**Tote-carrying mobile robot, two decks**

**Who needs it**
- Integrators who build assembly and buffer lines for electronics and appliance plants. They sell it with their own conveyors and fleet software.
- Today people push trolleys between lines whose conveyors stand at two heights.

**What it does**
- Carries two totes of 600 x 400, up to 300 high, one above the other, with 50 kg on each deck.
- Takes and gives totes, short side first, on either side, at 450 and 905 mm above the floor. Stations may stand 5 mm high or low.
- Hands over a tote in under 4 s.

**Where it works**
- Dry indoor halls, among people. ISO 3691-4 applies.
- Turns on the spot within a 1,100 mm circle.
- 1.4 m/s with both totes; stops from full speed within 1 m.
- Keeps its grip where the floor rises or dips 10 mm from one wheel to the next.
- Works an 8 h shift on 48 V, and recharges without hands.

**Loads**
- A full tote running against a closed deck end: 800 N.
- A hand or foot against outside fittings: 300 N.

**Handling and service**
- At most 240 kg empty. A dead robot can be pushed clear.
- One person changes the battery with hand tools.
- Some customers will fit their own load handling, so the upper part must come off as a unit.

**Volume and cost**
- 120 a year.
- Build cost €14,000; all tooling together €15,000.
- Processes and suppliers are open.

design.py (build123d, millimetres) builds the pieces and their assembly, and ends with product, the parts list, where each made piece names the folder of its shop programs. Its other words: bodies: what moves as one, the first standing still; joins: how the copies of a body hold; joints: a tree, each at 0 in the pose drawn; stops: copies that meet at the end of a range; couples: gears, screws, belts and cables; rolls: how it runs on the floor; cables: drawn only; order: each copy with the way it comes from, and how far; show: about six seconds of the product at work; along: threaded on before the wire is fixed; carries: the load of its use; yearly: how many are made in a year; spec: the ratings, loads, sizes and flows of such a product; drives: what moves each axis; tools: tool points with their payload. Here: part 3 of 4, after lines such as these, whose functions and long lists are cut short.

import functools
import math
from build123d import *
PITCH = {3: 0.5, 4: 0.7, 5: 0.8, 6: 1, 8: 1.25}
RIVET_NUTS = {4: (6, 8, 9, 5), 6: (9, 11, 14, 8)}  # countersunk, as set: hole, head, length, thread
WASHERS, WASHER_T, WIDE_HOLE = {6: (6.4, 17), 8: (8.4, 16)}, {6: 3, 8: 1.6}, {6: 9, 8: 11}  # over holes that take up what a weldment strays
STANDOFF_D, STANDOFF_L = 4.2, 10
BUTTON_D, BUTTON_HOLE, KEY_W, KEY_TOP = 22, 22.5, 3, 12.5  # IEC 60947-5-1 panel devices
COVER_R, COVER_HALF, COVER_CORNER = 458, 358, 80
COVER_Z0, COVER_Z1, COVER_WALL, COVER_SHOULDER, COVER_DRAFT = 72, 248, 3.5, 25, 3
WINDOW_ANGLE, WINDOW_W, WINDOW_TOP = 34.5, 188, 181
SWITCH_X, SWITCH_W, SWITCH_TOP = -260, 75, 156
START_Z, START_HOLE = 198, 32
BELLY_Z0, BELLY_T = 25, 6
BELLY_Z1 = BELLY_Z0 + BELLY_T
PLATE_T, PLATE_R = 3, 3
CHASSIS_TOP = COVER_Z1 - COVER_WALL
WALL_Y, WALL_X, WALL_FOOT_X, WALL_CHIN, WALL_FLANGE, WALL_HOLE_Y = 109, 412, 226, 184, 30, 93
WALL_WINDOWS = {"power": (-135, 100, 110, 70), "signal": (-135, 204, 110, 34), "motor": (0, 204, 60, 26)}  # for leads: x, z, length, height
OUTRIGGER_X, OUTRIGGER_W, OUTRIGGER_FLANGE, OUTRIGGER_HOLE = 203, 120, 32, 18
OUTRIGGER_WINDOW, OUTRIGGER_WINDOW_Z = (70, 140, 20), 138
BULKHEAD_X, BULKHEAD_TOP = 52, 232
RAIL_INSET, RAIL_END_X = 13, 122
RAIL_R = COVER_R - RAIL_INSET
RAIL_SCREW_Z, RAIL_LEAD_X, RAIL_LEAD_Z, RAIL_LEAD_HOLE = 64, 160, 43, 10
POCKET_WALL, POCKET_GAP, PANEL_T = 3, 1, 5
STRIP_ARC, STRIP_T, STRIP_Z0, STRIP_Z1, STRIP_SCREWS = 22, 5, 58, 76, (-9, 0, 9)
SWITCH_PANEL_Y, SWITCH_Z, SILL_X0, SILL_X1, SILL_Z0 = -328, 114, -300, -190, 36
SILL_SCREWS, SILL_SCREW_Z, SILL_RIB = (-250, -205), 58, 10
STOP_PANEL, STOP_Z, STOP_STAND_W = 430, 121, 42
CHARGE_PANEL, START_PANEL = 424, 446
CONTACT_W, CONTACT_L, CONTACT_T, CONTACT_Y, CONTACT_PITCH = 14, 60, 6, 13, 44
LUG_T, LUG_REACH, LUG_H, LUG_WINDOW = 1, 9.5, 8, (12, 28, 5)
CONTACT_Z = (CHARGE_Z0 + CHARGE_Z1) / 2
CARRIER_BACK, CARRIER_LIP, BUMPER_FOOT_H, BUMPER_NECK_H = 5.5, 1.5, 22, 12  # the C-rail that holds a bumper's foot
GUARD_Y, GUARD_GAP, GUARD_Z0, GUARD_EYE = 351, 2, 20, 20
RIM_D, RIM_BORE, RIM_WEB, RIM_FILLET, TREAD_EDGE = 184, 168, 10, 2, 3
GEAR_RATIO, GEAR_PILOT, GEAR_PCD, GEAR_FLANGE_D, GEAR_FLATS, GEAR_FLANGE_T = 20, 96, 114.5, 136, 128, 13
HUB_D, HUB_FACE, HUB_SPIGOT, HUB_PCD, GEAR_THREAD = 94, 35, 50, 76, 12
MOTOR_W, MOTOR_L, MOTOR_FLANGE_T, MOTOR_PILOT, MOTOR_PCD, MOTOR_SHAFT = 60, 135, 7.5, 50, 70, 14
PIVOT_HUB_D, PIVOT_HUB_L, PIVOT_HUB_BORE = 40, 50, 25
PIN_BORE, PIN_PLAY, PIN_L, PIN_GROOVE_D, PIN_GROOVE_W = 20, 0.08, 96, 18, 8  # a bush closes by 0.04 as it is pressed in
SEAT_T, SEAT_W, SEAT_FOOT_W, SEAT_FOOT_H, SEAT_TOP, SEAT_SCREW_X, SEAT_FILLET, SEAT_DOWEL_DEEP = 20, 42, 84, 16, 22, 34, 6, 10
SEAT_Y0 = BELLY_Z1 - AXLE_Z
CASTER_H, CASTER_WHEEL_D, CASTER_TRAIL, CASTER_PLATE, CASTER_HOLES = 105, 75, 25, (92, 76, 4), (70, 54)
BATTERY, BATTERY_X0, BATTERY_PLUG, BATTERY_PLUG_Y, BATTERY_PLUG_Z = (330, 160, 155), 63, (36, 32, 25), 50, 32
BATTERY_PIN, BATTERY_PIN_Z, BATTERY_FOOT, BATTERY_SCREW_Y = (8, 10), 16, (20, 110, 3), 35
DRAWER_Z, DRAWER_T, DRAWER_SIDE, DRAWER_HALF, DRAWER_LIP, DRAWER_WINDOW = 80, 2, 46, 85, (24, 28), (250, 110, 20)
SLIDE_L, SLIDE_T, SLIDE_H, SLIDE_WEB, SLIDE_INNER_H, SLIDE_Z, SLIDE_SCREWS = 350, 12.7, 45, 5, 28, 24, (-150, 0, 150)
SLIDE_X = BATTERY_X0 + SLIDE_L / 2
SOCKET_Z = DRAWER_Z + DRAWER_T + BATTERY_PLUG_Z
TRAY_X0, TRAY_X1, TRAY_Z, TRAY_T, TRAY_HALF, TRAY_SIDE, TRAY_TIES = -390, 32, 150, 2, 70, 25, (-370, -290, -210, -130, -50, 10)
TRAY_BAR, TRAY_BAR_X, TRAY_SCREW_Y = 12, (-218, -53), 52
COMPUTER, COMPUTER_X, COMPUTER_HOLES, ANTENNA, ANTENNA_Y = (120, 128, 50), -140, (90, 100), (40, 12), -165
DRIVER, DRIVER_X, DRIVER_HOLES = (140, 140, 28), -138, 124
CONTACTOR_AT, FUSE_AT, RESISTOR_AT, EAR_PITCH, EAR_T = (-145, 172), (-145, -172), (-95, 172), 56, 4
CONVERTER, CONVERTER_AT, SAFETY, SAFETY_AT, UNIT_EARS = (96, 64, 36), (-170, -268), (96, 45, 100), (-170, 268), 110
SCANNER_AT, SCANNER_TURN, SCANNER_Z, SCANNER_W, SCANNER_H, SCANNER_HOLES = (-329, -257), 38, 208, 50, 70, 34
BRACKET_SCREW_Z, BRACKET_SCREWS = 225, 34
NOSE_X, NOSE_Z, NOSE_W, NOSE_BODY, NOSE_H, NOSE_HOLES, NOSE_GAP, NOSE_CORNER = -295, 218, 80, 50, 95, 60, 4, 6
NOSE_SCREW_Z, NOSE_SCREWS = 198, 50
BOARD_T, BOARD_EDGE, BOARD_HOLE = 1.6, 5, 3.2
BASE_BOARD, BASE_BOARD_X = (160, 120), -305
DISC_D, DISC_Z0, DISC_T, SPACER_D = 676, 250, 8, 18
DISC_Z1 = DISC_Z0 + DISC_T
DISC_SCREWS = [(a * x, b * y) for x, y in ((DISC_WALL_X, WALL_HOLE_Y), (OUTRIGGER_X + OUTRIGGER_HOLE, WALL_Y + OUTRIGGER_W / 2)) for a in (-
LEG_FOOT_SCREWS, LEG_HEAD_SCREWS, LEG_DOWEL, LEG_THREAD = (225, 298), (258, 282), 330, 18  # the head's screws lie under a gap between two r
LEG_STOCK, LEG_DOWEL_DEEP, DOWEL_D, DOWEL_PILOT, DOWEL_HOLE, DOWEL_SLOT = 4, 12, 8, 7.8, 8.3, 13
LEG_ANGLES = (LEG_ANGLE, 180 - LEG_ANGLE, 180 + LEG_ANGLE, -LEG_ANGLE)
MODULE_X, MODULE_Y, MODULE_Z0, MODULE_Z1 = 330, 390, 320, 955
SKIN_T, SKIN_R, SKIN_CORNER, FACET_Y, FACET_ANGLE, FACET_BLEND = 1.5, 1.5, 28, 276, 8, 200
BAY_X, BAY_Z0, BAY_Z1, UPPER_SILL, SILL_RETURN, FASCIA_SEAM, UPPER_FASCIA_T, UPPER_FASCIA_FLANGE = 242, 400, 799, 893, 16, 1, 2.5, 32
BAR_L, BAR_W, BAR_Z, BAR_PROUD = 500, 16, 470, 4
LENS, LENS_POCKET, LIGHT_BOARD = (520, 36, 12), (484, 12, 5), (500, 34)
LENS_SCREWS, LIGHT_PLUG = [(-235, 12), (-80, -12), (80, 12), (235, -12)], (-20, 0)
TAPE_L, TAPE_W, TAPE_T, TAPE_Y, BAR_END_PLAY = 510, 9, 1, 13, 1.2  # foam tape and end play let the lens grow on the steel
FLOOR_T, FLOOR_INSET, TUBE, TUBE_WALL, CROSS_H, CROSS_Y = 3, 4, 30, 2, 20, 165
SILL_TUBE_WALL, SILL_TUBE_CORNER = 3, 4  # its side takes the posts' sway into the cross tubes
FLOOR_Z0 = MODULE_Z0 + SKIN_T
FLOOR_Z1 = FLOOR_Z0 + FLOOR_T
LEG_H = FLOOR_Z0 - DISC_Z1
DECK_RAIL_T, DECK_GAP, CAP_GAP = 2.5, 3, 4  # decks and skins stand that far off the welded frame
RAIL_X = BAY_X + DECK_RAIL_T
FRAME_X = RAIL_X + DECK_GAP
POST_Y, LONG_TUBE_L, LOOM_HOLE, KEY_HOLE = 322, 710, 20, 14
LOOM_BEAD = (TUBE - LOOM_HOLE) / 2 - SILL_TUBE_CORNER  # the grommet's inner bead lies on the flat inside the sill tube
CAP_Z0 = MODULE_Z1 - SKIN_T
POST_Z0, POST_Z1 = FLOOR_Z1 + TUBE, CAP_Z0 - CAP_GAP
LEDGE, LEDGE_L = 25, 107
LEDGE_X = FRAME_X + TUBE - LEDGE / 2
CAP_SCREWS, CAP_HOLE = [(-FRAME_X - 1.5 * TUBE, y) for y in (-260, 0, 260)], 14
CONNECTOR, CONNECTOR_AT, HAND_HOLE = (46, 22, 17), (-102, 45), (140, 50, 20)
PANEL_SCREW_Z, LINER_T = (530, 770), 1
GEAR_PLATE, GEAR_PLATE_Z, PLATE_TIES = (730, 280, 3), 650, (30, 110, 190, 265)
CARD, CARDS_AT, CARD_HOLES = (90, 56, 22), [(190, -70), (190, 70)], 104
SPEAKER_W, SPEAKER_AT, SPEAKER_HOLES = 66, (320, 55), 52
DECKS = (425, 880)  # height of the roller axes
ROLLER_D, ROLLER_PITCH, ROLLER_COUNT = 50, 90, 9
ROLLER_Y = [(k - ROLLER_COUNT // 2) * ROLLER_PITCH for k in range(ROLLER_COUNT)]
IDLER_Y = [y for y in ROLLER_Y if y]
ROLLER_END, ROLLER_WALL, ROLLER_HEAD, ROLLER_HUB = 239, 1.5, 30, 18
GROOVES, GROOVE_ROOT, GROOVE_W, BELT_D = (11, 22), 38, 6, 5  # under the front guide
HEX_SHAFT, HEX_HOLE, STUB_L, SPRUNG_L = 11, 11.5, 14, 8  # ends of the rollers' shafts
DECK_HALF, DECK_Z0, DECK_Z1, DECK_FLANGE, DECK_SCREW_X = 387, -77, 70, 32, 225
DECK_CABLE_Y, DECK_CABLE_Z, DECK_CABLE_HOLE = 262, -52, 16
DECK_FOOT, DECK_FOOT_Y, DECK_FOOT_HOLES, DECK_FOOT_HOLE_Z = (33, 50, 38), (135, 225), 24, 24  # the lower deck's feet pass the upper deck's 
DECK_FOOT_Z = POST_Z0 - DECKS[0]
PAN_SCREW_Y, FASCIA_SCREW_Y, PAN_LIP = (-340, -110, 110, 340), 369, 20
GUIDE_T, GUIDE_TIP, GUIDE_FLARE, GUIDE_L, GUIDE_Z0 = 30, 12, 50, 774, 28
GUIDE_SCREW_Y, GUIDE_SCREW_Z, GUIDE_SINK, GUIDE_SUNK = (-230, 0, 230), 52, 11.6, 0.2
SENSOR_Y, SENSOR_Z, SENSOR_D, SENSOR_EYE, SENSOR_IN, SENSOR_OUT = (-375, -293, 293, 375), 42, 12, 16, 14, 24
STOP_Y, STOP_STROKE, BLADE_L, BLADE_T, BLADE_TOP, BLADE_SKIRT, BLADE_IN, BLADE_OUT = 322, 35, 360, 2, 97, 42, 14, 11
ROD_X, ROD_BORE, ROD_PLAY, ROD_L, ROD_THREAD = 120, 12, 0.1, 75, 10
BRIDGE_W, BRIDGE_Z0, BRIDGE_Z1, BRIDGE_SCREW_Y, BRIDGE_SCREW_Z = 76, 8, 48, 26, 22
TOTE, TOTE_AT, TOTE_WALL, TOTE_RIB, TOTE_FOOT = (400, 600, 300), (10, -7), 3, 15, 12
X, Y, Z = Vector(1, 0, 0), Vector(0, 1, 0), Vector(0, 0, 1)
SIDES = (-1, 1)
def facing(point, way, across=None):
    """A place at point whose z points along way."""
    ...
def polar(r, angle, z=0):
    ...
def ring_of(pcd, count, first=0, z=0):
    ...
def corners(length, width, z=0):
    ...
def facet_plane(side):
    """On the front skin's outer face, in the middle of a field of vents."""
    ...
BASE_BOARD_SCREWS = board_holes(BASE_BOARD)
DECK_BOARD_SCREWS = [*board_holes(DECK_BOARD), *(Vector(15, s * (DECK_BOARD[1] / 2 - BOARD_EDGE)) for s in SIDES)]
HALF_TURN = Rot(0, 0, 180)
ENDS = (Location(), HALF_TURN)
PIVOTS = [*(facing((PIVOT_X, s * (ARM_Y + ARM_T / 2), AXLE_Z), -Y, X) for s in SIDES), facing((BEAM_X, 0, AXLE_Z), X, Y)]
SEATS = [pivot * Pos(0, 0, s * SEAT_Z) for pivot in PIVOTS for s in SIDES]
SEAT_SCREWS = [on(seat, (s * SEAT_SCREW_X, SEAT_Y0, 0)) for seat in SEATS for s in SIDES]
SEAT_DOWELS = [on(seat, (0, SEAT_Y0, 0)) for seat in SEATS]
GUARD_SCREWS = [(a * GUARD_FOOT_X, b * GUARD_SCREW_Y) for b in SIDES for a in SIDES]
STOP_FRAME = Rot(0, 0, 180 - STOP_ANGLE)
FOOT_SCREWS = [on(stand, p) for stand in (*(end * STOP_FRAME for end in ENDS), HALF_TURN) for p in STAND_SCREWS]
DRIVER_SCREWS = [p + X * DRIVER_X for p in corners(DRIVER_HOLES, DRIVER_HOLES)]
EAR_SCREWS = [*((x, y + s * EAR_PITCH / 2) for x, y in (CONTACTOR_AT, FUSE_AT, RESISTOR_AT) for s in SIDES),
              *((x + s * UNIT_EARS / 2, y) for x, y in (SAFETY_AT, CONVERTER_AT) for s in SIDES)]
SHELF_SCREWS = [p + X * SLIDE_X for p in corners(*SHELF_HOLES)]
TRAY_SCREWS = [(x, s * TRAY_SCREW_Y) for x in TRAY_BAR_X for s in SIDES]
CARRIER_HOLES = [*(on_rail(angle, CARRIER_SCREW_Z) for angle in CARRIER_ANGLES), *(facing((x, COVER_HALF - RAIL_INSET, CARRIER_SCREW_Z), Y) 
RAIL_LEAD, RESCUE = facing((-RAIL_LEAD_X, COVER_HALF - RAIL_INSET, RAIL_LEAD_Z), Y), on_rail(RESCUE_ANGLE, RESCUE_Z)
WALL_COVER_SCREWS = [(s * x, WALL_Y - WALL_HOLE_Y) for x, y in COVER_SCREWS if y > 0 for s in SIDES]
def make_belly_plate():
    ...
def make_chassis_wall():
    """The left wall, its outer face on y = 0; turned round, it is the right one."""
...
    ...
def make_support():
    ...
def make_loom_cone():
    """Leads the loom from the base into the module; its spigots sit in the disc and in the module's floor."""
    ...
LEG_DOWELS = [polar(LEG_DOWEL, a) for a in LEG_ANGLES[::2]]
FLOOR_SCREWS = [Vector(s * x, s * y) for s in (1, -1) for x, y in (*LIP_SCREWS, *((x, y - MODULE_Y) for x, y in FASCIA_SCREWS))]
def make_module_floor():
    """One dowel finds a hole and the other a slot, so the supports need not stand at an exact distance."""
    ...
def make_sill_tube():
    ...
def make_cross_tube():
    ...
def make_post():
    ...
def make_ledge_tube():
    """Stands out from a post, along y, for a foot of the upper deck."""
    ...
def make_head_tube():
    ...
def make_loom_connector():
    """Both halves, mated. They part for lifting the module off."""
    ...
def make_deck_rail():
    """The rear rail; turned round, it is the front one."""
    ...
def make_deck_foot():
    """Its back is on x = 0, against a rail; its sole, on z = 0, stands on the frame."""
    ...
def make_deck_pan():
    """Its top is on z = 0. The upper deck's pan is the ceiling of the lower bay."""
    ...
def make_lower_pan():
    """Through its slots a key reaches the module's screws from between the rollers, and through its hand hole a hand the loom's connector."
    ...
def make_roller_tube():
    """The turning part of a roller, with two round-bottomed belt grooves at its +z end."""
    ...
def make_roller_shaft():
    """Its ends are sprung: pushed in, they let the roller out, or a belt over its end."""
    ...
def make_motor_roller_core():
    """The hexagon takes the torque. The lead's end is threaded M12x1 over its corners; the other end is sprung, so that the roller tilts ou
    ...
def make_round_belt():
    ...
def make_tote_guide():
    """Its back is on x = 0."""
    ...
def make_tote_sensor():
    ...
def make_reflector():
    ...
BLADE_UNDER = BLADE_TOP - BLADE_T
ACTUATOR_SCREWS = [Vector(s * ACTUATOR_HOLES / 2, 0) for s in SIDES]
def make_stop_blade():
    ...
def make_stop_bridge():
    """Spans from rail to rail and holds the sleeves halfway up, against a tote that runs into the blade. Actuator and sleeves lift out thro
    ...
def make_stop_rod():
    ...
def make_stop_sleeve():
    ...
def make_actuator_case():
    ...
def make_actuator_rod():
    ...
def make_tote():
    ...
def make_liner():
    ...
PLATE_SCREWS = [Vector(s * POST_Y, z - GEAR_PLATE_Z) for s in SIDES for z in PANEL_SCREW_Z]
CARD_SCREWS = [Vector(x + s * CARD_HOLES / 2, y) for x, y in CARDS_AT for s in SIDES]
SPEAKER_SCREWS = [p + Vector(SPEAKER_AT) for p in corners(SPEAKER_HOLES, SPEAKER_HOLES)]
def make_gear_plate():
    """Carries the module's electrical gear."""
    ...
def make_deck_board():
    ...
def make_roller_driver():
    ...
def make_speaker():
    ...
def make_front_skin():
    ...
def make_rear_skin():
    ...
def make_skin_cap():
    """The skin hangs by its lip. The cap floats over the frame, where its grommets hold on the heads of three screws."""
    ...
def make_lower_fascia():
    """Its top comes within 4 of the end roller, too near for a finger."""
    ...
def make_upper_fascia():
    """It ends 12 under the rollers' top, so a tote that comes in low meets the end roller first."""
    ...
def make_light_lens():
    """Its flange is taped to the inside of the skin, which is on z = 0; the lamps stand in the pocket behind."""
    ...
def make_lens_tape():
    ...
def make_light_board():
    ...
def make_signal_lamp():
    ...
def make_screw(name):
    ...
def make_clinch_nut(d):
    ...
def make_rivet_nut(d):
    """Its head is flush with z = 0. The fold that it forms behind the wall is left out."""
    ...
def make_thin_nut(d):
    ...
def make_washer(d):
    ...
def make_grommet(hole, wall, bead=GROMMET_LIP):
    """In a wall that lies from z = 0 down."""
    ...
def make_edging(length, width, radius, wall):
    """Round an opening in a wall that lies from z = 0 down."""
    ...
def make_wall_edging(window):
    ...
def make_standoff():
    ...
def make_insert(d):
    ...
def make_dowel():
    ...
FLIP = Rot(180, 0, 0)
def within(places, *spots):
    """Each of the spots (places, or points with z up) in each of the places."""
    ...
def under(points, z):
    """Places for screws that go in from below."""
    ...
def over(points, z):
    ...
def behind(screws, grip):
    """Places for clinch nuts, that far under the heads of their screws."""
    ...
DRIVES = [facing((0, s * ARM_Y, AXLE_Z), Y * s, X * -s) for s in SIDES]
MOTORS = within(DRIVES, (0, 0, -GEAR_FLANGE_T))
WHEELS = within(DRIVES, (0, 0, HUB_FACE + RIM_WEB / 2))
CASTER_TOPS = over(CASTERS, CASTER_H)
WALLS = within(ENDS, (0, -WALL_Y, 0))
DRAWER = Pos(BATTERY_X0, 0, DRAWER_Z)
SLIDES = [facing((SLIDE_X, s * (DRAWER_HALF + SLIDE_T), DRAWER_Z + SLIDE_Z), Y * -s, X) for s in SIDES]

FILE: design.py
OUTRIGGERS = within(ENDS, *[(OUTRIGGER_X, s * (WALL_Y + OUTRIGGER_W / 2), 0) for s in SIDES])
SOCKETS = [facing((BULKHEAD_X, s * BATTERY_PLUG_Y, SOCKET_Z), -X, Z) for s in SIDES]
TRAY_TOP = TRAY_Z + TRAY_T
BASE_BOARD_AT = Pos(BASE_BOARD_X, 0, TRAY_Z + STANDOFF_L)
NOSE = Pos(NOSE_X, 0, NOSE_Z)
BRACKETS = within(WALLS, (SCANNER_AT[0], 0, SCANNER_Z))
SCANNERS = within(BRACKETS, SCANNER_SEAT)
WINDOWS = within(ENDS, Rot(0, 0, 180 + WINDOW_ANGLE))
STOP_POCKETS = within(ENDS, STOP_FRAME)
STOP_BUTTONS = within(STOP_POCKETS, facing((STOP_PANEL, 0, STOP_Z), X, Y))
SWITCHES = within(ENDS, facing((SWITCH_X, SWITCH_PANEL_Y, SWITCH_Z), -Y, X))
START = facing((-START_PANEL, 0, START_Z), -X, -Y)
SILL_INSERTS = within(ENDS, *[facing((x, RAIL_INSET - COVER_HALF, SILL_SCREW_Z), Y) for x in SILL_SCREWS])
LUGS = [facing((-CHARGE_PANEL, s * CONTACT_Y, CONTACT_Z), X, Y) for s in SIDES]
POSTS = within(ENDS, *[(-FRAME_X - TUBE / 2, s * POST_Y, POST_Z0) for s in SIDES])
LEDGES = within(ENDS, *[Pos(-LEDGE_X, s * (POST_Y - TUBE / 2), DECKS[1] + DECK_FOOT_Z - LEDGE / 2) * turn for s, turn in zip(SIDES, ENDS)])
LEGS = [Pos(0, 0, DISC_Z1) * Rot(0, 0, angle) for angle in LEG_ANGLES]
DECK_LEVELS = [Pos(0, 0, z) for z in DECKS]
DECK_RAILS = within(DECK_LEVELS, *ENDS)  # rear and front rail of the lower deck, then of the upper
DECK_FEET = [rail * Pos(RAIL_X, s * DECK_FOOT_Y[k // 2], DECK_FOOT_Z) for k, rail in enumerate(DECK_RAILS) for s in SIDES]
PANS = within(DECK_LEVELS, (0, 0, DECK_Z0))
IDLERS = [facing((0, y, z), -X, Y) for z in DECKS for y in IDLER_Y]  # z points to the grooved end
MOTOR_ROLLERS = [facing((0, 0, z), -X, Y) for z in DECKS]
STOPS = within(PANS, HALF_TURN * Pos(0, STOP_Y, 0), (0, STOP_Y, 0))  # left and right of the lower deck, then of the upper
RAISED = (0, 0, STOP_STROKE, STOP_STROKE)
BLADES = [stop * Pos(0, 0, lift) for stop, lift in zip(STOPS, RAISED)]
PLATE_AT = facing((-FRAME_X - TUBE, 0, GEAR_PLATE_Z), -X, -Y)
DECK_BOARD_AT = PLATE_AT * Pos(0, 0, STANDOFF_L)
LENS_AT = facing((SKIN_T - MODULE_X, 0, BAR_Z), -X, -Y)
LIGHT_BOARD_AT = LENS_AT * Pos(0, 0, -LENS[2] - BOARD_T)
LAMP_AT = facet_plane(1).location * Pos(0, 0, -SKIN_T)
FASCIAS = within(ENDS, (0, -MODULE_Y, 0))
SENSORS = [facing((-RAIL_X, y, z + SENSOR_Z), -X) for z in DECKS for y in SENSOR_Y]

AT = {
    "Belly plate": [Pos(0, 0, BELLY_Z0)],
    "Chassis wall": WALLS,
    "Outrigger": OUTRIGGERS,
    **{f"{window.title()} edging": [facing((x, s * WALL_Y, z), Y * s, X) for s in SIDES] for window, (x, z, *_) in WALL_WINDOWS.items()},
    "Outrigger edging": within(OUTRIGGERS, facing((0, 0, OUTRIGGER_WINDOW_Z), -X, Y)),
    "Bulkhead": [facing((BULKHEAD_X, 0, BELLY_Z1), X, Y)],
    "Tray bar": [Pos(x, 0, TRAY_Z) for x in TRAY_BAR_X],
    "Bumper rail": ENDS,
    "Chassis nut": under(DISC_SCREWS, CHASSIS_TOP - PLATE_T),
    "Buffer": within(PIVOTS, facing((0, SEAT_Y0, 0), Y, X)),
    "Rocker arm": PIVOTS[:2],
    "Caster beam": PIVOTS[2:],
    "Caster pad": [top * turn for top, turn in zip(CASTER_TOPS, (HALF_TURN, Location(), Location(), HALF_TURN))],
    "Pivot hub": PIVOTS,
    "Pivot bush": within(PIVOTS, (0, 0, PIVOT_HUB_L / 2), FLIP * Pos(0, 0, PIVOT_HUB_L / 2)),
    "Pivot pin": PIVOTS,
    "Bearing seat": SEATS,
    "Pin screw": within(SEATS, facing((0, PIN_GROOVE_D / 2 + 12, 0), Y)),
    "Seat dowel": over(SEAT_DOWELS, BELLY_Z0),
    "Seat screw": over(SEAT_SCREWS, BELLY_Z1 + SEAT_FOOT_H),
    "Caster plate": CASTER_TOPS,
    "Caster fork": CASTER_TOPS,
    "Caster wheels": within(CASTER_TOPS, CASTER_AXLE),
    "Caster bolt": within(CASTER_TOPS, *under(corners(*CASTER_HOLES), -CASTER_PLATE[2])),
    "Gearbox housing": DRIVES,
    "Gearbox hub": DRIVES,
    "Gearbox sun": DRIVES,
    "Gearbox screw": within(DRIVES, *under(ring_of(GEAR_PCD, 4), -GEAR_FLANGE_T)),
    "Motor stator": MOTORS,
    "Motor rotor": MOTORS,
    "Motor screw": within(MOTORS, *under(GEAR_MOTOR_HOLES, -MOTOR_FLANGE_T)),
    "Wheel rim": WHEELS,
    "Wheel tread": WHEELS,
    "Wheel screw": within(WHEELS, *over(GEAR_HUB_HOLES, RIM_WEB / 2)),
    "Wheel cover": within(ENDS, (0, -GUARD_Y, 0)),
    "Wheel cover screw": over(GUARD_SCREWS, BELLY_Z1 + PLATE_T),
    "Servo drive": [Pos(DRIVER_X, 0, BELLY_Z1)],
    "Drive screw": over(DRIVER_SCREWS, BELLY_Z1 + EAR_T),
    "Contactor": [Pos(*CONTACTOR_AT, BELLY_Z1)],
    "Fuse holder": [Pos(*FUSE_AT, BELLY_Z1)],
    "Precharge resistor": [Pos(*RESISTOR_AT, BELLY_Z1)],
    "Safety controller": [Pos(*SAFETY_AT, BELLY_Z1)],
    "Converter": [Pos(*CONVERTER_AT, BELLY_Z1)],
    "Ear screw": over(EAR_SCREWS, BELLY_Z1 + EAR_T),
    "Electronics tray": [Pos(0, 0, TRAY_Z)],
    "Tray screw": over(TRAY_SCREWS, TRAY_TOP),
    "Computer": [Pos(COMPUTER_X, 0, TRAY_TOP)],
    "Antenna": [Pos(SCANNER_AT[0], ANTENNA_Y, SCANNER_Z + PLATE_T)],
    "Camera": [Pos(0, 0, TRAY_Z)],
    "Unit screw": [*under([p + X * COMPUTER_X for p in COMPUTER_SCREWS], TRAY_Z), *over(CAMERA_SCREWS, TRAY_TOP)],
    "Base board": [BASE_BOARD_AT],
    "Standoff": [*within([BASE_BOARD_AT], *over(BASE_BOARD_SCREWS, -STANDOFF_L)), *within([PLATE_AT], *DECK_BOARD_SCREWS)],
    "Board screw": [*within([BASE_BOARD_AT], *over(BASE_BOARD_SCREWS, BOARD_T)), *within([DECK_BOARD_AT], *over(DECK_BOARD_SCREWS, BOARD_T))],
    "Battery socket": SOCKETS,
    "Socket screw": within(SOCKETS, *SOCKET_HOLES),
    "Battery shelf": [Pos(SLIDE_X, 0, BELLY_Z1)],
    "Shelf screw": over(SHELF_SCREWS, BELLY_Z1 + DRAWER_T),
    "Slide track": SLIDES,
    "Slide runner": SLIDES,
    "Track screw": within(SLIDES, *under(SLIDE_HOLES, -DRAWER_T)),
    "Drawer screw": within(SLIDES, *over(SLIDE_HOLES, SLIDE_T + DRAWER_T)),
    "Battery drawer": [DRAWER],
    "Battery": [DRAWER * Pos(0, 0, DRAWER_T)],
    "Battery screw": within([DRAWER], *over(BATTERY_SCREWS, DRAWER_T + BATTERY_FOOT[2])),
    "Nose bracket": [NOSE],
    "Nose bracket screw": [facing((NOSE_X + s * NOSE_SCREWS / 2, WALL_Y, NOSE_SCREW_Z), Y) for s in SIDES],
    "Nose scanner": [NOSE],
    "Nose screw": within([NOSE], *under(NOSE_HOLES_AT, -PLATE_T)),
    "Scanner bracket": BRACKETS,
    "Bracket screw": within(BRACKETS, *[facing((s * BRACKET_SCREWS / 2, -PLATE_T, BRACKET_SCREW_Z - SCANNER_Z), -Y) for s in SIDES]),
    "Scanner": SCANNERS,
    "Scanner screw": within(SCANNERS, *over(SCANNER_SCREWS, PLATE_T)),
    "Scanner window": WINDOWS,
    "Window strip": WINDOWS,
    "Strip screw": within(WINDOWS, *[facing(polar(RAIL_R - PLATE_T - 0.02, a, RAIL_SCREW_Z), -polar(1, a)) for a in STRIP_SCREWS]),
    "Switch pocket": ENDS,
    "Stop pocket": STOP_POCKETS,
    "Charge pocket": [Location()],
    "Sill insert": SILL_INSERTS,
    "Sill screw": within(SILL_INSERTS, (0, 0, PLATE_T)),
    "Foot insert": under(FOOT_SCREWS, BELLY_Z1),
    "Foot screw": under(FOOT_SCREWS, BELLY_Z0),
    "Charge contact": [facing((-CHARGE_PANEL, s * CONTACT_Y, CONTACT_Z), -X, Y) for s in SIDES],
    "Contact screw": [facing(p, X) for p in CONTACT_SCREWS],
    "Cable lug": LUGS,
    "Lug screw": within(LUGS, (0, 0, LUG_T)),
    "Stop button": STOP_BUTTONS,
    "Rotary switch": SWITCHES,
    "Start button": [START],
    "Button nut": within([*STOP_BUTTONS, *SWITCHES, START], Pos(0, 0, -PANEL_T) * FLIP),
    "Bumper carrier": ENDS,
    "Bumper edge": ENDS,
    "Bumper screw": within(ENDS, *within(CARRIER_HOLES, Pos(0, 0, -PLATE_T - 0.01) * FLIP)),
    "Bumper grommet": within(ENDS, RAIL_LEAD),
    "Rescue socket": [RESCUE],
    "Rescue nut": [RESCUE * Pos(0, 0, -PLATE_T - 0.05) * FLIP],
    "Front cover": [Location()],
    "Rear cover": [HALF_TURN],
    "Cover screw": within(WALLS, *over(WALL_COVER_SCREWS, COVER_Z1)),
    "Disc spacer": over(DISC_SCREWS, CHASSIS_TOP),
    "Top disc": [Pos(0, 0, DISC_Z0)],
    "Disc screw": over(DISC_SCREWS, DISC_Z1),
    "Support": LEGS,
    "Support screw": within(LEGS, *under([(r, 0) for r in LEG_FOOT_SCREWS], -DISC_T)),
    "Dowel": over(LEG_DOWELS, FLOOR_Z0 - LEG_DOWEL_DEEP),
    "Loom cone": [Pos(0, 0, DISC_Z1)],
    "Module floor": [Pos(0, 0, FLOOR_Z0)],
    "Module washer": within(LEGS, *over([(r, 0) for r in LEG_HEAD_SCREWS], LEG_H + FLOOR_T)),
    "Module screw": within(LEGS, *over([(r, 0) for r in LEG_HEAD_SCREWS], LEG_H + FLOOR_T + WASHER_T[8])),

    "Sill tube": within(ENDS, (-FRAME_X - TUBE / 2, 0, FLOOR_Z1 + TUBE / 2)),
    "Cross tube": [Pos(0, s * CROSS_Y, FLOOR_Z1 + CROSS_H / 2) for s in SIDES],
    "Post": POSTS,
    "Ledge tube": LEDGES,
    "Head tube": within(ENDS, (CAP_SCREWS[0][0], 0, POST_Z1 - CROSS_H / 2)),
    "Loom connector": [Pos(*CONNECTOR_AT, FLOOR_Z1)],
    "Loom grommet": [facing((s * TUBE / 2 - FRAME_X - TUBE / 2, 0, FLOOR_Z1 + TUBE / 2), X * s) for s in SIDES],
    "Deck rail": DECK_RAILS,
    "Rail grommet": [facing((-RAIL_X, s * DECK_CABLE_Y, z + DECK_CABLE_Z), -X) for z in DECKS for s in SIDES],
    "Deck foot": DECK_FEET,
    "Deck foot screw": within(DECK_FEET, *[facing((PLATE_T, s * DECK_FOOT_HOLES / 2, DECK_FOOT_HOLE_Z), X) for s in SIDES]),
    "Deck nut": within(DECK_FEET, (LEDGE_X - RAIL_X, 0, 0)),
    "Deck washer": within(DECK_FEET, (LEDGE_X - RAIL_X, 0, PLATE_T)),
    "Deck screw": within(DECK_FEET, (LEDGE_X - RAIL_X, 0, PLATE_T + WASHER_T[6])),
    "Lower pan": PANS[:1],
    "Deck pan": PANS[1:],
    "Pan screw": within(DECK_RAILS, *under([(DECK_SCREW_X, y) for y in PAN_SCREW_Y], DECK_Z0 - SKIN_T)),
    "Roller tube": IDLERS,
    "Roller shaft": IDLERS,
    "Motor roller tube": MOTOR_ROLLERS,
    "Motor roller core": MOTOR_ROLLERS,
    "Roller nut": within(MOTOR_ROLLERS, (0, 0, RAIL_X)),
    "Round belt": [facing((GROOVES[k % 2] - ROLLER_END, y + ROLLER_PITCH / 2, z), X, Y) for z in DECKS for k, y in enumerate(ROLLER_Y[:-1])],
    "Lower guide": within(DECK_RAILS[:2], (BAY_X, 0, 0)),
    "Upper guide": within(DECK_RAILS[2:], (BAY_X, 0, 0)),
    "Guide screw": within(DECK_RAILS, *[facing((BAY_X - GUIDE_T + GUIDE_SUNK, y, GUIDE_SCREW_Z), -X) for y in GUIDE_SCREW_Y]),
    "Tote sensor": SENSORS,
    "Sensor nut": SENSORS,
    "Reflector": [facing((BAY_X, y, z + SENSOR_Z), -X) for z in DECKS for y in SENSOR_Y],
    "Stop bridge": STOPS,
    "Bridge screw": within(STOPS, *[facing((a * RAIL_X, b * BRIDGE_SCREW_Y, BRIDGE_SCREW_Z), X * a) for a in SIDES for b in SIDES]),
    "Actuator case": STOPS,
    "Actuator screw": within(STOPS, *under(ACTUATOR_SCREWS, -SKIN_T)),
    "Stop sleeve": within(STOPS, *[(s * ROD_X, 0, 0) for s in SIDES]),
    "Sleeve screw": within(STOPS, *under([(s * ROD_X, 0) for s in SIDES], -SKIN_T)),
    "Actuator rod": BLADES,
    "Stop blade": within(BLADES, (0, 0, BLADE_TOP)),
    "Stop rod": within(BLADES, *[(s * ROD_X, 0, BLADE_UNDER) for s in SIDES]),
    "Blade screw": within(BLADES, *[(x, 0, BLADE_TOP) for x in (-ROD_X, 0, ROD_X)]),
    "Liner": within(ENDS, facing((-FRAME_X, 0, 0), X, Y)),
    "Liner screw": within(ENDS, *[facing((LINER_T - FRAME_X, s * POST_Y, z), X) for s in SIDES for z in PANEL_SCREW_Z]),
    "Gear plate": [PLATE_AT],
    "Plate screw": within([PLATE_AT], *over(PLATE_SCREWS, GEAR_PLATE[2])),
    "Deck board": [DECK_BOARD_AT],
    "Roller driver": within([PLATE_AT], *over(CARDS_AT, GEAR_PLATE[2])),
    "Speaker": within([PLATE_AT], *over([SPEAKER_AT], GEAR_PLATE[2])),
    "Card screw": within([PLATE_AT], *over([*CARD_SCREWS, *SPEAKER_SCREWS], GEAR_PLATE[2] + EAR_T)),
    "Front skin": [Location()],
    "Rear skin": [HALF_TURN],
    "Skin cap": within(ENDS, (0, 0, CAP_Z0)),
    "Lens tape": within([LENS_AT], *[(0, s * TAPE_Y, 0) for s in SIDES]),
    "Light lens": [LENS_AT],
    "Light board": [LIGHT_BOARD_AT],
    "Lens screw": within([LIGHT_BOARD_AT], *under(LENS_SCREWS, 0)),
    "Signal lamp": [LAMP_AT],
    "Lower fascia": within(FASCIAS, (0, 0, MODULE_Z0)),
    "Upper fascia": within(FASCIAS, (0, 0, BAY_Z1)),
    "Cap grommet": within(ENDS, *over(CAP_SCREWS, MODULE_Z1)),
    "Cap screw": within(ENDS, *over(CAP_SCREWS, POST_Z1)),
    "Skin screw": under(FLOOR_SCREWS, MODULE_Z0),
    "Fascia screw": within(ENDS, *under([(DECK_SCREW_X, s * FASCIA_SCREW_Y) for s in SIDES], BAY_Z1)),
    "Tote": [Pos(*TOTE_AT, DECKS[1] + ROLLER_D / 2)],
}

# Sheet and tube that are thinner than a screw's diameter have clinch or rivet nuts
AT.update({
    "Socket nut": behind(AT["Socket screw"], EAR_T + PLATE_T),
    "Drawer nut": behind(AT["Battery screw"], BATTERY_FOOT[2] + DRAWER_T),
    "Nose nut": behind(AT["Nose bracket screw"], 2 * PLATE_T),
    "Rail nut": behind(AT["Deck foot screw"], PLATE_T + DECK_RAIL_T),
    "Bracket nut": behind(AT["Bracket screw"], 2 * PLATE_T),
    "Cover nut": behind(AT["Cover screw"], COVER_WALL + PLATE_T),
    "Floor nut": behind(AT["Skin screw"], SKIN_T + FLOOR_T),
    "Pan nut": behind(AT["Pan screw"], SKIN_T + DECK_RAIL_T),
    "Fascia nut": behind(AT["Fascia screw"], UPPER_FASCIA_T + SKIN_T + DECK_RAIL_T),
    "Guide nut": behind(AT["Guide screw"], GUIDE_T - GUIDE_SUNK + DECK_RAIL_T),
    "Bridge nut": behind(AT["Bridge screw"], 2 * DECK_RAIL_T),
    "Card nut": behind(AT["Card screw"], EAR_T + GEAR_PLATE[2]),
    "Liner nut": within(POSTS, *[facing((TUBE / 2, 0, z - POST_Z0), X) for z in PANEL_SCREW_Z]),
    "Plate nut": within(POSTS[:2], *[facing((-TUBE / 2, 0, z - POST_Z0), -X) for z in PANEL_SCREW_Z]),
    "Cap nut": AT["Cap screw"],
})

# Screws in metal go in with medium thread locker
SCREWS = {
    "Pin screw": "ISO4026 M6x12", "Seat screw": "ISO4762 M6x22", "Caster bolt": "ISO4017 M8x12", "Gearbox screw": "ISO4762 M6x25",
    "Motor screw": "ISO4762 M5x16", "Wheel screw": "ISO4762 M5x20", "Wheel cover screw": "ISO4762 M5x8", "Drive screw": "ISO4762 M4x10",
    "Ear screw": "ISO4762 M5x10", "Tray screw": "ISO4762 M5x10", "Unit screw": "ISO7380 M4x8", "Board screw": "ISO7380 M3x8", "Socket screw": "ISO4762 M5x10",
    "Shelf screw": "ISO4762 M5x8", "Track screw": "ISO7380 M4x6", "Drawer screw": "ISO7380 M4x8", "Battery screw": "ISO4762 M5x8",
    "Bracket screw": "ISO7380 M5x8", "Scanner screw": "ISO7380 M4x8", "Nose bracket screw": "ISO7380 M5x8", "Nose screw": "ISO7380 M5x10", "Bumper screw": "ISO7380 M4x8",
    "Strip screw": "ISO4762 M4x10", "Sill screw": "ISO7380 M4x8", "Foot screw": "ISO7380 M5x16", "Contact screw": "ISO4762 M4x10", "Lug screw": "ISO4762 M5x6",
    "Cover screw": "ISO7380 M4x10", "Disc screw": "ISO4762 M6x22", "Support screw": "ISO4762 M8x22", "Module screw": "ISO4762 M8x20",
    "Deck screw": "ISO4762 M6x20", "Deck foot screw": "ISO7380 M6x10", "Pan screw": "ISO7380 M4x6", "Guide screw": "ISO10642 M5x35", "Bridge screw": "ISO7380 M6x10",
    "Actuator screw": "ISO7380 M4x8", "Sleeve screw": "ISO7380 M6x16", "Blade screw": "ISO7380 M5x10", "Liner screw": "ISO7380 M4x10",
    "Plate screw": "ISO7380 M4x12", "Card screw": "ISO7380 M4x10", "Lens screw": "ISO7380 M3x8", "Cap screw": "ISO4762 M6x16", "Skin screw": "ISO7380 M4x8",
    "Fascia screw": "ISO7380 M4x10",
}


def copies(name, piece=None):
    piece = make_screw(SCREWS[name]) if piece is None else piece
    return [place * piece for place in AT[name]]


if __name__ == "__main__":
    assembly = Compound(children=[
        *copies("Belly plate", make_belly_plate()),  # Belly plate
        *copies("Chassis wall", make_chassis_wall()),  # Chassis wall
        *copies("Outrigger", make_outrigger()),  # Outrigger
        *copies("Bulkhead", make_bulkhead()),  # Bulkhead
        *copies("Tray bar", make_tray_bar()),  # Tray bar
        *copies("Bumper rail", make_bumper_rail()),  # Bumper rail
        *copies("Chassis nut", make_clinch_nut(6)),  # Chassis nut
        *copies("Cover nut", make_clinch_nut(4)),  # Cover nut
        *copies("Bracket nut", make_clinch_nut(5)),  # Bracket nut
        *copies("Socket nut", make_clinch_nut(5)),  # Socket nut
        *copies("Power edging", make_wall_edging("power")),  # Power edging
        *copies("Signal edging", make_wall_edging("signal")),  # Signal edging
        *copies("Motor edging", make_wall_edging("motor")),  # Motor edging
        *copies("Outrigger edging", make_edging(*OUTRIGGER_WINDOW, PLATE_T)),  # Outrigger edging
        *copies("Buffer", make_buffer()),  # Buffer
        *copies("Rocker arm", make_rocker_arm()),  # Rocker arm
        *copies("Caster beam", make_caster_beam()),  # Caster beam
        *copies("Caster pad", make_caster_pad()),  # Caster pad
        *copies("Pivot hub", make_pivot_hub()),  # Pivot hub
        *copies("Pivot bush", make_pivot_bush()),  # Pivot bush
        *copies("Pivot pin", make_pivot_pin()),  # Pivot pin
        *copies("Bearing seat", make_bearing_seat()),  # Bearing seat
        *copies("Pin screw"),  # Pin screw
        *copies("Seat dowel", make_dowel()),  # Seat dowel
        *copies("Seat screw"),  # Seat screw
        *copies("Caster plate", make_caster_plate()),  # Caster plate
        *copies("Caster fork", make_caster_fork()),  # Caster fork
        *copies("Caster wheels", make_caster_wheels()),  # Caster wheels
        *copies("Caster bolt"),  # Caster bolt
        *copies("Gearbox housing", make_gearbox_housing()),  # Gearbox housing
        *copies("Gearbox hub", make_gearbox_hub()),  # Gearbox hub
        *copies("Gearbox sun", make_gearbox_sun()),  # Gearbox sun
        *copies("Gearbox screw"),  # Gearbox screw
        *copies("Motor stator", make_motor_stator()),  # Motor stator
        *copies("Motor rotor", make_motor_rotor()),  # Motor rotor
        *copies("Motor screw"),  # Motor screw
        *copies("Wheel rim", make_wheel_rim()),  # Wheel rim
        *copies("Wheel tread", make_wheel_tread()),  # Wheel tread
        *copies("Wheel screw"),  # Wheel screw
        *copies("Wheel cover", make_wheel_cover()),  # Wheel cover
        *copies("Wheel cover screw"),  # Wheel cover screw
        *copies("Servo drive", make_servo_drive()),  # Servo drive
        *copies("Drive screw"),  # Drive screw
        *copies("Contactor", make_contactor()),  # Contactor
        *copies("Fuse holder", make_fuse_holder()),  # Fuse holder
        *copies("Precharge resistor", make_precharge_resistor()),  # Precharge resistor
        *copies("Safety controller", make_safety_controller()),  # Safety controller
        *copies("Converter", make_converter()),  # Converter
        *copies("Ear screw"),  # Ear screw
        *copies("Electronics tray", make_electronics_tray()),  # Electronics tray
        *copies("Tray screw"),  # Tray screw
        *copies("Computer", make_computer()),  # Computer
        *copies("Antenna", make_antenna()),  # Antenna
        *copies("Camera", make_camera()),  # Camera
        *copies("Unit screw"),  # Unit screw
        *copies("Base board", make_base_board()),  # Base board
        *copies("Standoff", make_standoff()),  # Standoff
        *copies("Board screw"),  # Board screw
        *copies("Battery socket", make_battery_socket()),  # Battery socket
        *copies("Socket screw"),  # Socket screw
        *copies("Battery shelf", make_battery_shelf()),  # Battery shelf
        *copies("Shelf screw"),  # Shelf screw
        *copies("Slide track", make_slide_track()),  # Slide track
        *copies("Slide runner", make_slide_runner()),  # Slide runner
        *copies("Track screw"),  # Track screw
        *copies("Battery drawer", make_battery_drawer()),  # Battery drawer
        *copies("Drawer nut", make_clinch_nut(5)),  # Drawer nut
        *copies("Battery", make_battery()),  # Battery
        *copies("Battery screw"),  # Battery screw
        *copies("Drawer screw"),  # Drawer screw
        *copies("Nose bracket", make_nose_bracket()),  # Nose bracket
        *copies("Nose nut", make_clinch_nut(5)),  # Nose nut
        *copies("Nose bracket screw"),  # Nose bracket screw
        *copies("Nose scanner", make_nose_scanner()),  # Nose scanner
        *copies("Nose screw"),  # Nose screw
        *copies("Scanner bracket", make_scanner_bracket()),  # Scanner bracket
        *copies("Bracket screw"),  # Bracket screw
        *copies("Scanner", make_scanner()),  # Scanner
        *copies("Scanner screw"),  # Scanner screw
        *copies("Scanner window", make_scanner_window()),  # Scanner window
        *copies("Window strip", make_window_strip()),  # Window strip
        *copies("Strip screw"),  # Strip screw
        *copies("Switch pocket", make_switch_pocket()),  # Switch pocket
        *copies("Stop pocket", make_stop_pocket()),  # Stop pocket
        *copies("Charge pocket", make_charge_pocket()),  # Charge pocket
        *copies("Sill insert", make_insert(4)),  # Sill insert
        *copies("Sill screw"),  # Sill screw
        *copies("Foot insert", make_insert(5)),  # Foot insert
        *copies("Foot screw"),  # Foot screw
        *copies("Charge contact", make_charge_contact()),  # Charge contact
        *copies("Contact screw"),  # Contact screw
        *copies("Cable lug", make_cable_lug()),  # Cable lug
        *copies("Lug screw"),  # Lug screw
        *copies("Stop button", make_stop_button()),  # Stop button
        *copies("Rotary switch", make_rotary_switch()),  # Rotary switch
        *copies("Start button", make_start_button()),  # Start button
        *copies("Button nut", make_button_nut()),  # Button nut
        *copies("Rescue socket", make_rescue_socket()),  # Rescue socket
        *copies("Rescue nut", make_thin_nut(8)),  # Rescue nut
        *copies("Bumper carrier", make_bumper_carrier()),  # Bumper carrier
        *copies("Bumper edge", make_bumper_edge()),  # Bumper edge
        *copies("Bumper screw"),  # Bumper screw
        *copies("Bumper grommet", make_grommet(RAIL_LEAD_HOLE, PLATE_T)),  # Bumper grommet
        *copies("Front cover", make_front_cover()),  # Front cover
        *copies("Rear cover", make_rear_cover()),  # Rear cover
        *copies("Cover screw"),  # Cover screw
        *copies("Disc spacer", make_disc_spacer()),  # Disc spacer
        *copies("Top disc", make_top_disc()),  # Top disc
        *copies("Disc screw"),  # Disc screw
        *copies("Support", make_support()),  # Support
        *copies("Support screw"),  # Support screw
        *copies("Dowel", make_dowel()),  # Dowel
        *copies("Loom cone", make_loom_cone()),  # Loom cone
        *copies("Module floor", make_module_floor()),  # Module floor
        *copies("Floor nut", make_clinch_nut(4)),  # Floor nut
        *copies("Module washer", make_washer(8)),  # Module washer
        *copies("Module screw"),  # Module screw
        *copies("Sill tube", make_sill_tube()),  # Sill tube
        *copies("Cross tube", make_cross_tube()),  # Cross tube
        *copies("Post", make_post()),  # Post
        *copies("Ledge tube", make_ledge_tube()),  # Ledge tube
        *copies("Head tube", make_head_tube()),  # Head tube
        *copies("Liner nut", make_rivet_nut(4)),  # Liner nut
        *copies("Plate nut", make_rivet_nut(4)),  # Plate nut
        *copies("Cap nut", make_rivet_nut(6)),  # Cap nut
        *copies("Deck nut", make_rivet_nut(6)),  # Deck nut
        *copies("Loom connector", make_loom_connector()),  # Loom connector
        *copies("Loom grommet", make_grommet(LOOM_HOLE, SILL_TUBE_WALL, LOOM_BEAD)),  # Loom grommet
        *copies("Deck rail", make_deck_rail()),  # Deck rail
        *copies("Rail grommet", make_grommet(DECK_CABLE_HOLE, DECK_RAIL_T)),  # Rail grommet
        *copies("Rail nut", make_clinch_nut(6)),  # Rail nut
        *copies("Pan nut", make_clinch_nut(4)),  # Pan nut
        *copies("Fascia nut", make_clinch_nut(4)),  # Fascia nut
        *copies("Guide nut", make_clinch_nut(5)),  # Guide nut
        *copies("Deck foot", make_deck_foot()),  # Deck foot
        *copies("Deck foot screw"),  # Deck foot screw
        *copies("Deck washer", make_washer(6)),  # Deck washer
        *copies("Deck screw"),  # Deck screw
        *copies("Lower pan", make_lower_pan()),  # Lower pan
        *copies("Deck pan", make_deck_pan()),  # Deck pan
        *copies("Pan screw"),  # Pan screw
        *copies("Roller tube", make_roller_tube()),  # Roller tube
        *copies("Roller shaft", make_roller_shaft()),  # Roller shaft
        *copies("Motor roller tube", make_roller_tube()),  # Motor roller tube
        *copies("Motor roller core", make_motor_roller_core()),  # Motor roller core
        *copies("Roller nut", make_thin_nut(12)),  # Roller nut
        *copies("Round belt", make_round_belt()),  # Round belt
        *copies("Lower guide", make_tote_guide()),  # Lower guide
        *copies("Upper guide", make_tote_guide()),  # Upper guide
        *copies("Guide screw"),  # Guide screw
        *copies("Tote sensor", make_tote_sensor()),  # Tote sensor
        *copies("Sensor nut", make_thin_nut(12)),  # Sensor nut
        *copies("Reflector", make_reflector()),  # Reflector
        *copies("Stop bridge", make_stop_bridge()),  # Stop bridge
        *copies("Bridge nut", make_clinch_nut(6)),  # Bridge nut
        *copies("Bridge screw"),  # Bridge screw
        *copies("Actuator case", make_actuator_case()),  # Actuator case
        *copies("Actuator screw"),  # Actuator screw
        *copies("Stop sleeve", make_stop_sleeve()),  # Stop sleeve
        *copies("Sleeve screw"),  # Sleeve screw
        *copies("Actuator rod", make_actuator_rod()),  # Actuator rod
        *copies("Stop blade", make_stop_blade()),  # Stop blade
        *copies("Stop rod", make_stop_rod()),  # Stop rod
        *copies("Blade screw"),  # Blade screw
        *copies("Liner", make_liner()),  # Liner
        *copies("Liner screw"),  # Liner screw
        *copies("Gear plate", make_gear_plate()),  # Gear plate
        *copies("Card nut", make_clinch_nut(4)),  # Card nut
        *copies("Plate screw"),  # Plate screw
        *copies("Deck board", make_deck_board()),  # Deck board
        *copies("Roller driver", make_roller_driver()),  # Roller driver
        *copies("Speaker", make_speaker()),  # Speaker
        *copies("Card screw"),  # Card screw
        *copies("Front skin", make_front_skin()),  # Front skin
        *copies("Rear skin", make_rear_skin()),  # Rear skin
        *copies("Skin cap", make_skin_cap()),  # Skin cap
        *copies("Lens tape", make_lens_tape()),  # Lens tape
        *copies("Light lens", make_light_lens()),  # Light lens
        *copies("Light board", make_light_board()),  # Light board
        *copies("Lens screw"),  # Lens screw
        *copies("Signal lamp", make_signal_lamp()),  # Signal lamp
        *copies("Lower fascia", make_lower_fascia()),  # Lower fascia
        *copies("Upper fascia", make_upper_fascia()),  # Upper fascia
        *copies("Fascia screw"),  # Fascia screw
        *copies("Cap grommet", make_grommet(CAP_HOLE, SKIN_T)),  # Cap grommet
        *copies("Cap screw"),  # Cap screw
        *copies("Skin screw"),  # Skin screw
        *copies("Tote", make_tote()),  # Tote
    ])

# ---------------------------------------------------------------- the product


def one(name, index=0):
    return f"{name}-{index + 1}"


def every(*names):
    return [one(name, k) for name in names for k in range(len(AT[name]))]


def share(index, count, *names):
    """The copies that belong to one of count like assemblies."""
    return [one(name, k) for name in names for each in [len(AT[name]) // count] for k in range(index * each, (index + 1) * each)]


def place_of(copy):
    name, _, number = copy.rpartition("-")
    return AT[name][int(number) - 1]


def xyz(vector):
    return [round(v, 4) + 0 for v in vector]


def put(names, way, travel, *further):
    """further: more straight moves, counted from its place outward."""
    how = {"path": [xyz(move) for move in (way * travel, *further)]} if further else {"from": xyz(way), "travel": travel}
    return [{"put": [names] if isinstance(names, str) else list(names), **how}]


def fit(names, travel=None, sense=1, further=()):
    """Copies that go in along their own z; screws come from as far as they are long."""
    ways = {}
    for copy in names:
        ways.setdefault(tuple(xyz(Plane(place_of(copy)).z_dir * sense)), []).append(copy)
    length = travel or max(int(SCREWS[copy.rpartition("-")[0]].rpartition("x")[2]) for copy in names) + 2
    return [step for way, some in ways.items() for step in put(some, Vector(way), length, *further)]


def group(name, first, steps, way, travel, *further):
    """Built aside, beginning with first, and then put in as one."""
    return [{"group": name, "steps": [{"put": [first]}, *steps]}, *put("@" + name, way, travel, *further)]


def made(name, material, finish, folder=None):
    return {name: {"folder": folder or name.lower().replace(" ", "_"), "material": material, "finish": finish}}


def bought(name, what, finish, grams, threads=(), **more):
    return {name: {"bought": what, "finish": finish, "grams": grams, **({"threads": list(threads)} if threads else {}), **more}}


def sockets(points, d, depth, way=Z):
    return [{"male": False, "d": d, "pitch": PITCH[d], "from": xyz(Vector(p)), "to": xyz(Vector(p) - way * depth)} for p in points]


def thread(male, d, pitch, z0, z1):
    return {"male": male, "d": d, "pitch": pitch, "from": [0, 0, z0], "to": [0, 0, z1]}


STEEL, SHEET, ALLOY, ALLOY_SHEET = "mild steel S235", "steel DC01", "aluminium 6061-T6", "aluminium 5052-H32"
BLACK, ORANGE, ZINC = "#1c1c1e paint", "#f58410 paint", "zinc steel"
GEARBOX = "planetary wheel gearbox 20:1, two stages, 96 pilot, sealed hub bearings for 3 kN, IP54"
MOTOR = "brushless servo motor 60 frame 48 V 400 W 3000 rpm, with 1024-line encoder, Hall sensors and 24 V spring brake"
CASTER = "twin-wheel swivel castor 75 mm, antistatic polyurethane, 200 kg"
MOTOR_ROLLER = "motor roller 50 mm 24 V 50 W, brushless with 20:1 planetary gear and Hall sensors, two belt grooves, 11 mm hexagon shaft with one sprung end"
IDLER = "conveyor roller 50 x 1.5, zinc-plated steel, sealed ball bearings for 600 N, two belt grooves, sprung 11 mm hexagon shaft"
SLIDE = "telescopic ball slide 350 x 45 x 12.7 with 375 travel and a catch that locks it in and out, 50 kg a pair"
BUMPER = "safety switch edge 24 V, EPDM, four wires and 8k2 end resistor, in its bent aluminium C-rail with end stops"
ACTUATOR = "linear actuator 24 V 6 W, 35 mm stroke, 50 N, self-locking lead screw with two end switches and a signal contact at full stroke"
BARREL = [thread(True, BUTTON_D, 1.5, 0, -14)]
CLINCH_NUTS = {4: ("Cover", "Floor", "Pan", "Fascia", "Card"), 5: ("Bracket", "Socket", "Drawer", "Nose", "Guide"), 6: ("Chassis", "Rail", "Bridge")}
RIVETED = {"Liner nut": 4, "Plate nut": 4, "Cap nut": 6, "Deck nut": 6}
EDGINGS = [name for name in AT if name.endswith("edging")]

PIECES = {
    **{key: value for name in ("Belly plate", "Chassis wall", "Outrigger", "Bulkhead", "Tray bar", "Bumper rail", "Rocker arm", "Caster beam", "Caster pad", "Pivot hub",
                               "Module floor", "Sill tube", "Cross tube", "Post", "Ledge tube", "Head tube", "Deck rail", "Stop blade") for key, value in made(name, STEEL, BLACK).items()},
    **{key: value for name in ("Front skin", "Rear skin", "Skin cap", "Lower fascia", "Upper fascia") for key, value in made(name, SHEET, ORANGE).items()},
    **{key: value for name in ("Switch pocket", "Stop pocket", "Charge pocket") for key, value in made(name, "PA12", "#e06c0c paint").items()},
    **made("Buffer", "rubber NR", "black rubber"),
    **made("Pivot bush", "phosphor bronze", "bronze"),
    **made("Pivot pin", "steel C45", "steel"),
    **made("Bearing seat", ALLOY, "aluminium"),
    **made("Wheel rim", ALLOY, "aluminium"),
    **made("Wheel tread", "TPU", "#2a2a2a plastic"),
    **made("Wheel cover", ALLOY_SHEET, "#303032 paint"),
    **made("Electronics tray", ALLOY_SHEET, "aluminium"),
    **made("Gear plate", ALLOY_SHEET, "aluminium"),
    **made("Base board", "FR4", "green"),
    **made("Deck board", "FR4", "green"),
    **made("Light board", "FR4", "white"),
    **made("Battery shelf", STEEL, ZINC),
    **made("Battery drawer", STEEL, ZINC),
    **made("Scanner bracket", STEEL, BLACK),
    **made("Nose bracket", STEEL, BLACK),
    **made("Scanner window", "acrylic", "#34383a plastic"),  # black, clear to infrared
    **made("Window strip", ALLOY_SHEET, "aluminium"),
    **made("Charge contact", "copper", "copper"),
    **made("Front cover", "ABS", "#f58410 plastic"),
    **made("Rear cover", "ABS", "#f58410 plastic"),
    **made("Disc spacer", ALLOY, "aluminium"),
    **made("Top disc", ALLOY, BLACK),
    **made("Support", "aluminium A356", BLACK),
    **made("Loom cone", "PA12", "black plastic"),
    **made("Deck pan", SHEET, "#8a8c88 paint"),
    **made("Lower pan", SHEET, "#8a8c88 paint"),
    **made("Lower guide", "HDPE", "black plastic", "tote_guide"),
    **made("Upper guide", "HDPE", "white plastic", "tote_guide"),
    **made("Deck foot", STEEL, ZINC),
    **made("Stop bridge", STEEL, BLACK),
    **made("Stop sleeve", "acetal (POM)", "black plastic"),
    **made("Stop rod", "stainless steel 303", "stainless steel"),
    **made("Liner", SHEET, "#141416 paint"),
    **made("Light lens", "PC", "white plastic"),
    **{name: {"bought": screw} for name, screw in SCREWS.items()},
    **{name: {"bought": SCREWS[name], "finish": ZINC} for name in ("Sill screw", "Strip screw", "Contact screw", "Lug screw", "Cap screw", "Skin screw", "Fascia screw", "Pan screw", "Actuator screw", "Sleeve screw", "Cover screw")},
    **{f"{name} nut": {"bought": f"CLINCH M{d}"} for d, names in CLINCH_NUTS.items() for name in names},
    **{key: value for name, d in RIVETED.items() for *_, length, threaded in [RIVET_NUTS[d]]
       for key, value in bought(name, f"blind rivet nut M{d}, steel, countersunk", ZINC, {4: 1.3, 6: 4}[d], [thread(False, d, PITCH[d], threaded - length, -length)], material="steel").items()},
    **{name: {"bought": "grommet strip for 2 to 3 mm sheet, cut to length", "finish": "black rubber", "material": "rubber EPDM"} for name in EDGINGS},
    "Standoff": {"bought": "STANDOFF M3x10"}, "Sill insert": {"bought": "INSERT M4x6"}, "Foot insert": {"bought": "INSERT M5x10"}, "Dowel": {"bought": "ISO2338 8x16"},
    "Roller nut": {"bought": "ISO4035 M12x1"}, "Sensor nut": {"bought": "ISO4035 M12x1"},
    "Seat dowel": {"bought": "ISO2338 8x16"}, "Module washer": {"bought": "ISO7089 M8"},
    "Rescue socket": {"bought": "JACK 5.5x2.1", "finish": "chrome"}, "Rescue nut": {"bought": "ISO4035 M8x1"},
    **bought("Deck washer", "heavy washer M6, DIN 7349", ZINC, 4.6, material="steel"),
    **bought("Caster plate", CASTER, ZINC, 380),
    **bought("Caster fork", CASTER, ZINC, 380),
    **bought("Caster wheels", CASTER, "#3a3a3a plastic", 420),
    **bought("Gearbox housing", GEARBOX, "dark grey paint", 1500, sockets(GEAR_MOTOR_HOLES, 5, GEAR_THREAD, -Z), material="steel"),
    **bought("Gearbox hub", GEARBOX, "steel", 1100, sockets(GEAR_HUB_HOLES, 5, GEAR_THREAD), material="steel"),
    **bought("Gearbox sun", GEARBOX, "steel", 100, material="steel"),
    **bought("Motor stator", MOTOR, "black paint", 1400),
    **bought("Motor rotor", MOTOR, "steel", 400),
    **bought("Servo drive", "two-channel servo drive 48 V 30 A a channel, CAN, two-channel safe torque off, encoder outputs", "dark grey paint", 600),
    **bought("Contactor", "DC contactor 48 V 100 A with mirror contact, coil 24 V 4 W", "black plastic", 250),
    **bought("Fuse holder", "two-way fuse holder with 58 V bolt-down fuses of 60 A and 15 A", "black plastic", 110),
    **bought("Precharge resistor", "precharge resistor 100 ohm 50 W in an aluminium case", "aluminium", 40),
    **bought("Safety controller", "safety controller 24 V 5 W, PL e, 20 inputs with test pulses, switch edge and speed monitors, six safe outputs 2 A, CAN", "#e0c020 plastic", 400),
    **bought("Antenna", "self-adhesive radio antenna with its lead", "black plastic", 25),
    **bought("Computer", "navigation computer 24 V 25 W with inertial sensor, CAN and radio", "dark grey paint", 1100, sockets(COMPUTER_SCREWS, 4, 8, -Z)),
    **bought("Converter", "DC converter 48 V to 24 V 15 A", "aluminium", 380),
    **bought("Camera", "floor code camera 24 V 3 W with ring light", "black paint", 180, sockets(CAMERA_SCREWS, 4, 8)),
    **bought("Scanner", "laser scanner 24 V 4 W, 270 degrees, two switching fields", "black plastic", 130, sockets(SCANNER_SCREWS, 4, 8)),
    **bought("Nose scanner", "safety laser scanner 24 V 6 W, PL d, 270 degrees, protective fields to 3 m, two OSSD outputs", "black plastic", 700, sockets(NOSE_HOLES_AT, 5, 10, -Z)),
    **bought("Battery", "lithium iron phosphate battery pack 48 V 30 Ah with protection board, thermistors, charge port and a gauge on CAN", "#2b4a7a paint", 17000),
    **bought("Battery socket", "blind-mate drawer socket 60 V 80 A, two poles and four signal pins, insert floating by 2 mm", "black plastic", 70),
    **bought("Slide track", SLIDE, ZINC, 300, sockets(SLIDE_HOLES, 4, SLIDE_WEB, -Z), material="steel"),
    **bought("Slide runner", SLIDE, ZINC, 230, sockets([p + Z * SLIDE_T for p in SLIDE_HOLES], 4, SLIDE_T - SLIDE_WEB), material="steel"),
    **bought("Cable lug", "ring lug M5 for 6 mm2, bent 90 degrees", "copper", 3, material="copper"),
    **bought("Stop button", "emergency stop button 22 mm, short one-piece body 24 deep, 40 mm head, two break contacts 24 V 3 A", "#a01818 plastic", 55, BARREL),
    **bought("Rotary switch", "rotary switch 22 mm, short one-piece body, two positions, two changeover contacts 60 V 3 A", "black plastic", 45, BARREL),
    **bought("Start button", "lit push button 22 mm, short one-piece body, 24 V 3 A", "#f0d8e4 plastic", 35, BARREL),
    **bought("Button nut", "lock nut M22x1.5 for panel devices", "steel", 6, [thread(False, BUTTON_D, 1.5, 0, 4)]),
    **bought("Bumper edge", BUMPER, "black rubber", 520, material="rubber EPDM"),
    **bought("Bumper carrier", BUMPER, BLACK, 450, [socket for place in CARRIER_HOLES for way in [Plane(place).z_dir] for socket in sockets([place.position], 4, CARRIER_BACK, -way)],
             material="aluminium 6063-T6"),
    **bought("Roller tube", IDLER, ZINC, 950, material="steel"),
    **bought("Roller shaft", IDLER, ZINC, 420, material="steel"),
    **bought("Motor roller tube", MOTOR_ROLLER, ZINC, 1200),
    **bought("Motor roller core", MOTOR_ROLLER, "steel", 1500, [thread(True, 12, 1, BAY_X, BAY_X + STUB_L)]),
    **bought("Round belt", "round belt 5 x 280 mm, polyurethane, endless", "#2e3a34 plastic", 7, material="TPU"),  # drawn as fitted, stretched by 12%
    **bought("Tote sensor", "photoelectric reflex sensor M12x1, 24 V 0.5 W, PNP", "black plastic", 20, [thread(True, SENSOR_D, 1, -SENSOR_IN, SENSOR_OUT)]),
    **bought("Reflector", "self-adhesive prism reflector 15 mm", "#c02030 plastic", 1, material="acrylic"),
    **bought("Actuator case", ACTUATOR, "black paint", 170, sockets(ACTUATOR_SCREWS, 4, 8, -Z)),
    **bought("Actuator rod", ACTUATOR, "steel", 35, sockets([(0, 0, BLADE_UNDER)], 5, ROD_THREAD)),
    **bought("Loom grommet", "push-in cable grommet for a 20 hole in a 3 wall", "black rubber", 2, material="rubber EPDM"),
    **bought("Rail grommet", "cable grommet for a 16 hole in a 2.5 wall", "black rubber", 1.5, material="rubber EPDM"),
    **bought("Bumper grommet", "cable grommet for a 10 hole in a 3 wall", "black rubber", 1, material="rubber EPDM"),
    **bought("Cap grommet", "grommet for a 14 hole in a 1.5 wall, bore 10", "black rubber", 1, material="rubber EPDM"),
    **bought("Loom connector", "latched cable connector, 8 poles 24 V 9 A, on a self-adhesive holder", "black plastic", 25),
    **bought("Roller driver", "motor roller drive card 24 V, 2.5 A rated and 4 A peak", "dark grey plastic", 130),
    **bought("Speaker", "speaker 66 mm 8 ohm 3 W", "black plastic", 90),
    **bought("Lens tape", "double-sided acrylic foam tape 9 x 1 mm, cut to length", "dark grey plastic", 3.5, material="foam"),
    **bought("Signal lamp", "LED signal lamp 24 V 2 W, self-adhesive, white", "white plastic", 120),
    **bought("Tote", "Euro container 600 x 400, conductive polypropylene", "#1e1e20 plastic", 3000, material="PP", prop=True),
}

HANDS, LEVELS = ("left", "right"), ("lower", "upper")
CASTER_NAMES = [f"{end} {hand} caster" for end in ("rear", "front") for hand in HANDS]
CASTER_CARRIERS = ["left rocker", "right rocker", "beam", "beam"]
SWINGS = ["left rocker", "right rocker", "beam"]
STOP_NAMES = [f"{level} {hand} stop" for level in LEVELS for hand in HANDS]
MIDDLE = ROLLER_COUNT // 2


def roller(deck, k):
    return f"{LEVELS[deck]} rollers" if k == MIDDLE else f"{LEVELS[deck]} idler {k + 1}"


def idler_index(deck, k):
    return deck * len(IDLER_Y) + k - (k > MIDDLE)


def pulley(deck, k):
    return one("Motor roller tube", deck) if k == MIDDLE else one("Roller tube", idler_index(deck, k))

BODIES = {
    "frame": [one("Belly plate")],
    **{f"{hand} rocker": [*share(k, 2, "Rocker arm", "Gearbox housing", "Gearbox screw", "Motor stator", "Motor screw"), *share(k, 3, "Pivot hub", "Pivot bush"),
                          *share(k, 4, "Caster pad", "Caster plate", "Caster bolt")] for k, hand in enumerate(HANDS)},
    "beam": [one("Caster beam"), *share(2, 3, "Pivot hub", "Pivot bush"), *share(1, 2, "Caster pad", "Caster plate", "Caster bolt")],
    **{f"{hand} wheel": share(k, 2, "Gearbox hub", "Wheel rim", "Wheel tread", "Wheel screw") for k, hand in enumerate(HANDS)},
    **{f"{hand} rotor": share(k, 2, "Motor rotor", "Gearbox sun") for k, hand in enumerate(HANDS)},
    **{f"{name} swivel": [one("Caster fork", k)] for k, name in enumerate(CASTER_NAMES)},
    **{name: [one("Caster wheels", k)] for k, name in enumerate(CASTER_NAMES)},
    **{roller(deck, k): [pulley(deck, k)] for deck in range(2) for k in range(ROLLER_COUNT)},
    **{name: share(k, 4, "Actuator rod", "Stop blade", "Stop rod", "Blade screw") for k, name in enumerate(STOP_NAMES)},
    "tote": [one("Tote")],
}


def joint(name, carrier, at, axis, kind="hinge", **more):
    return {"name": name, "type": kind, "on": carrier, "moves": name, "at": xyz(at), "axis": xyz(axis), **more}


TOTE_TRAVEL = 280
TOTE_TURN = round(math.degrees(2 * TOTE_TRAVEL / ROLLER_D))
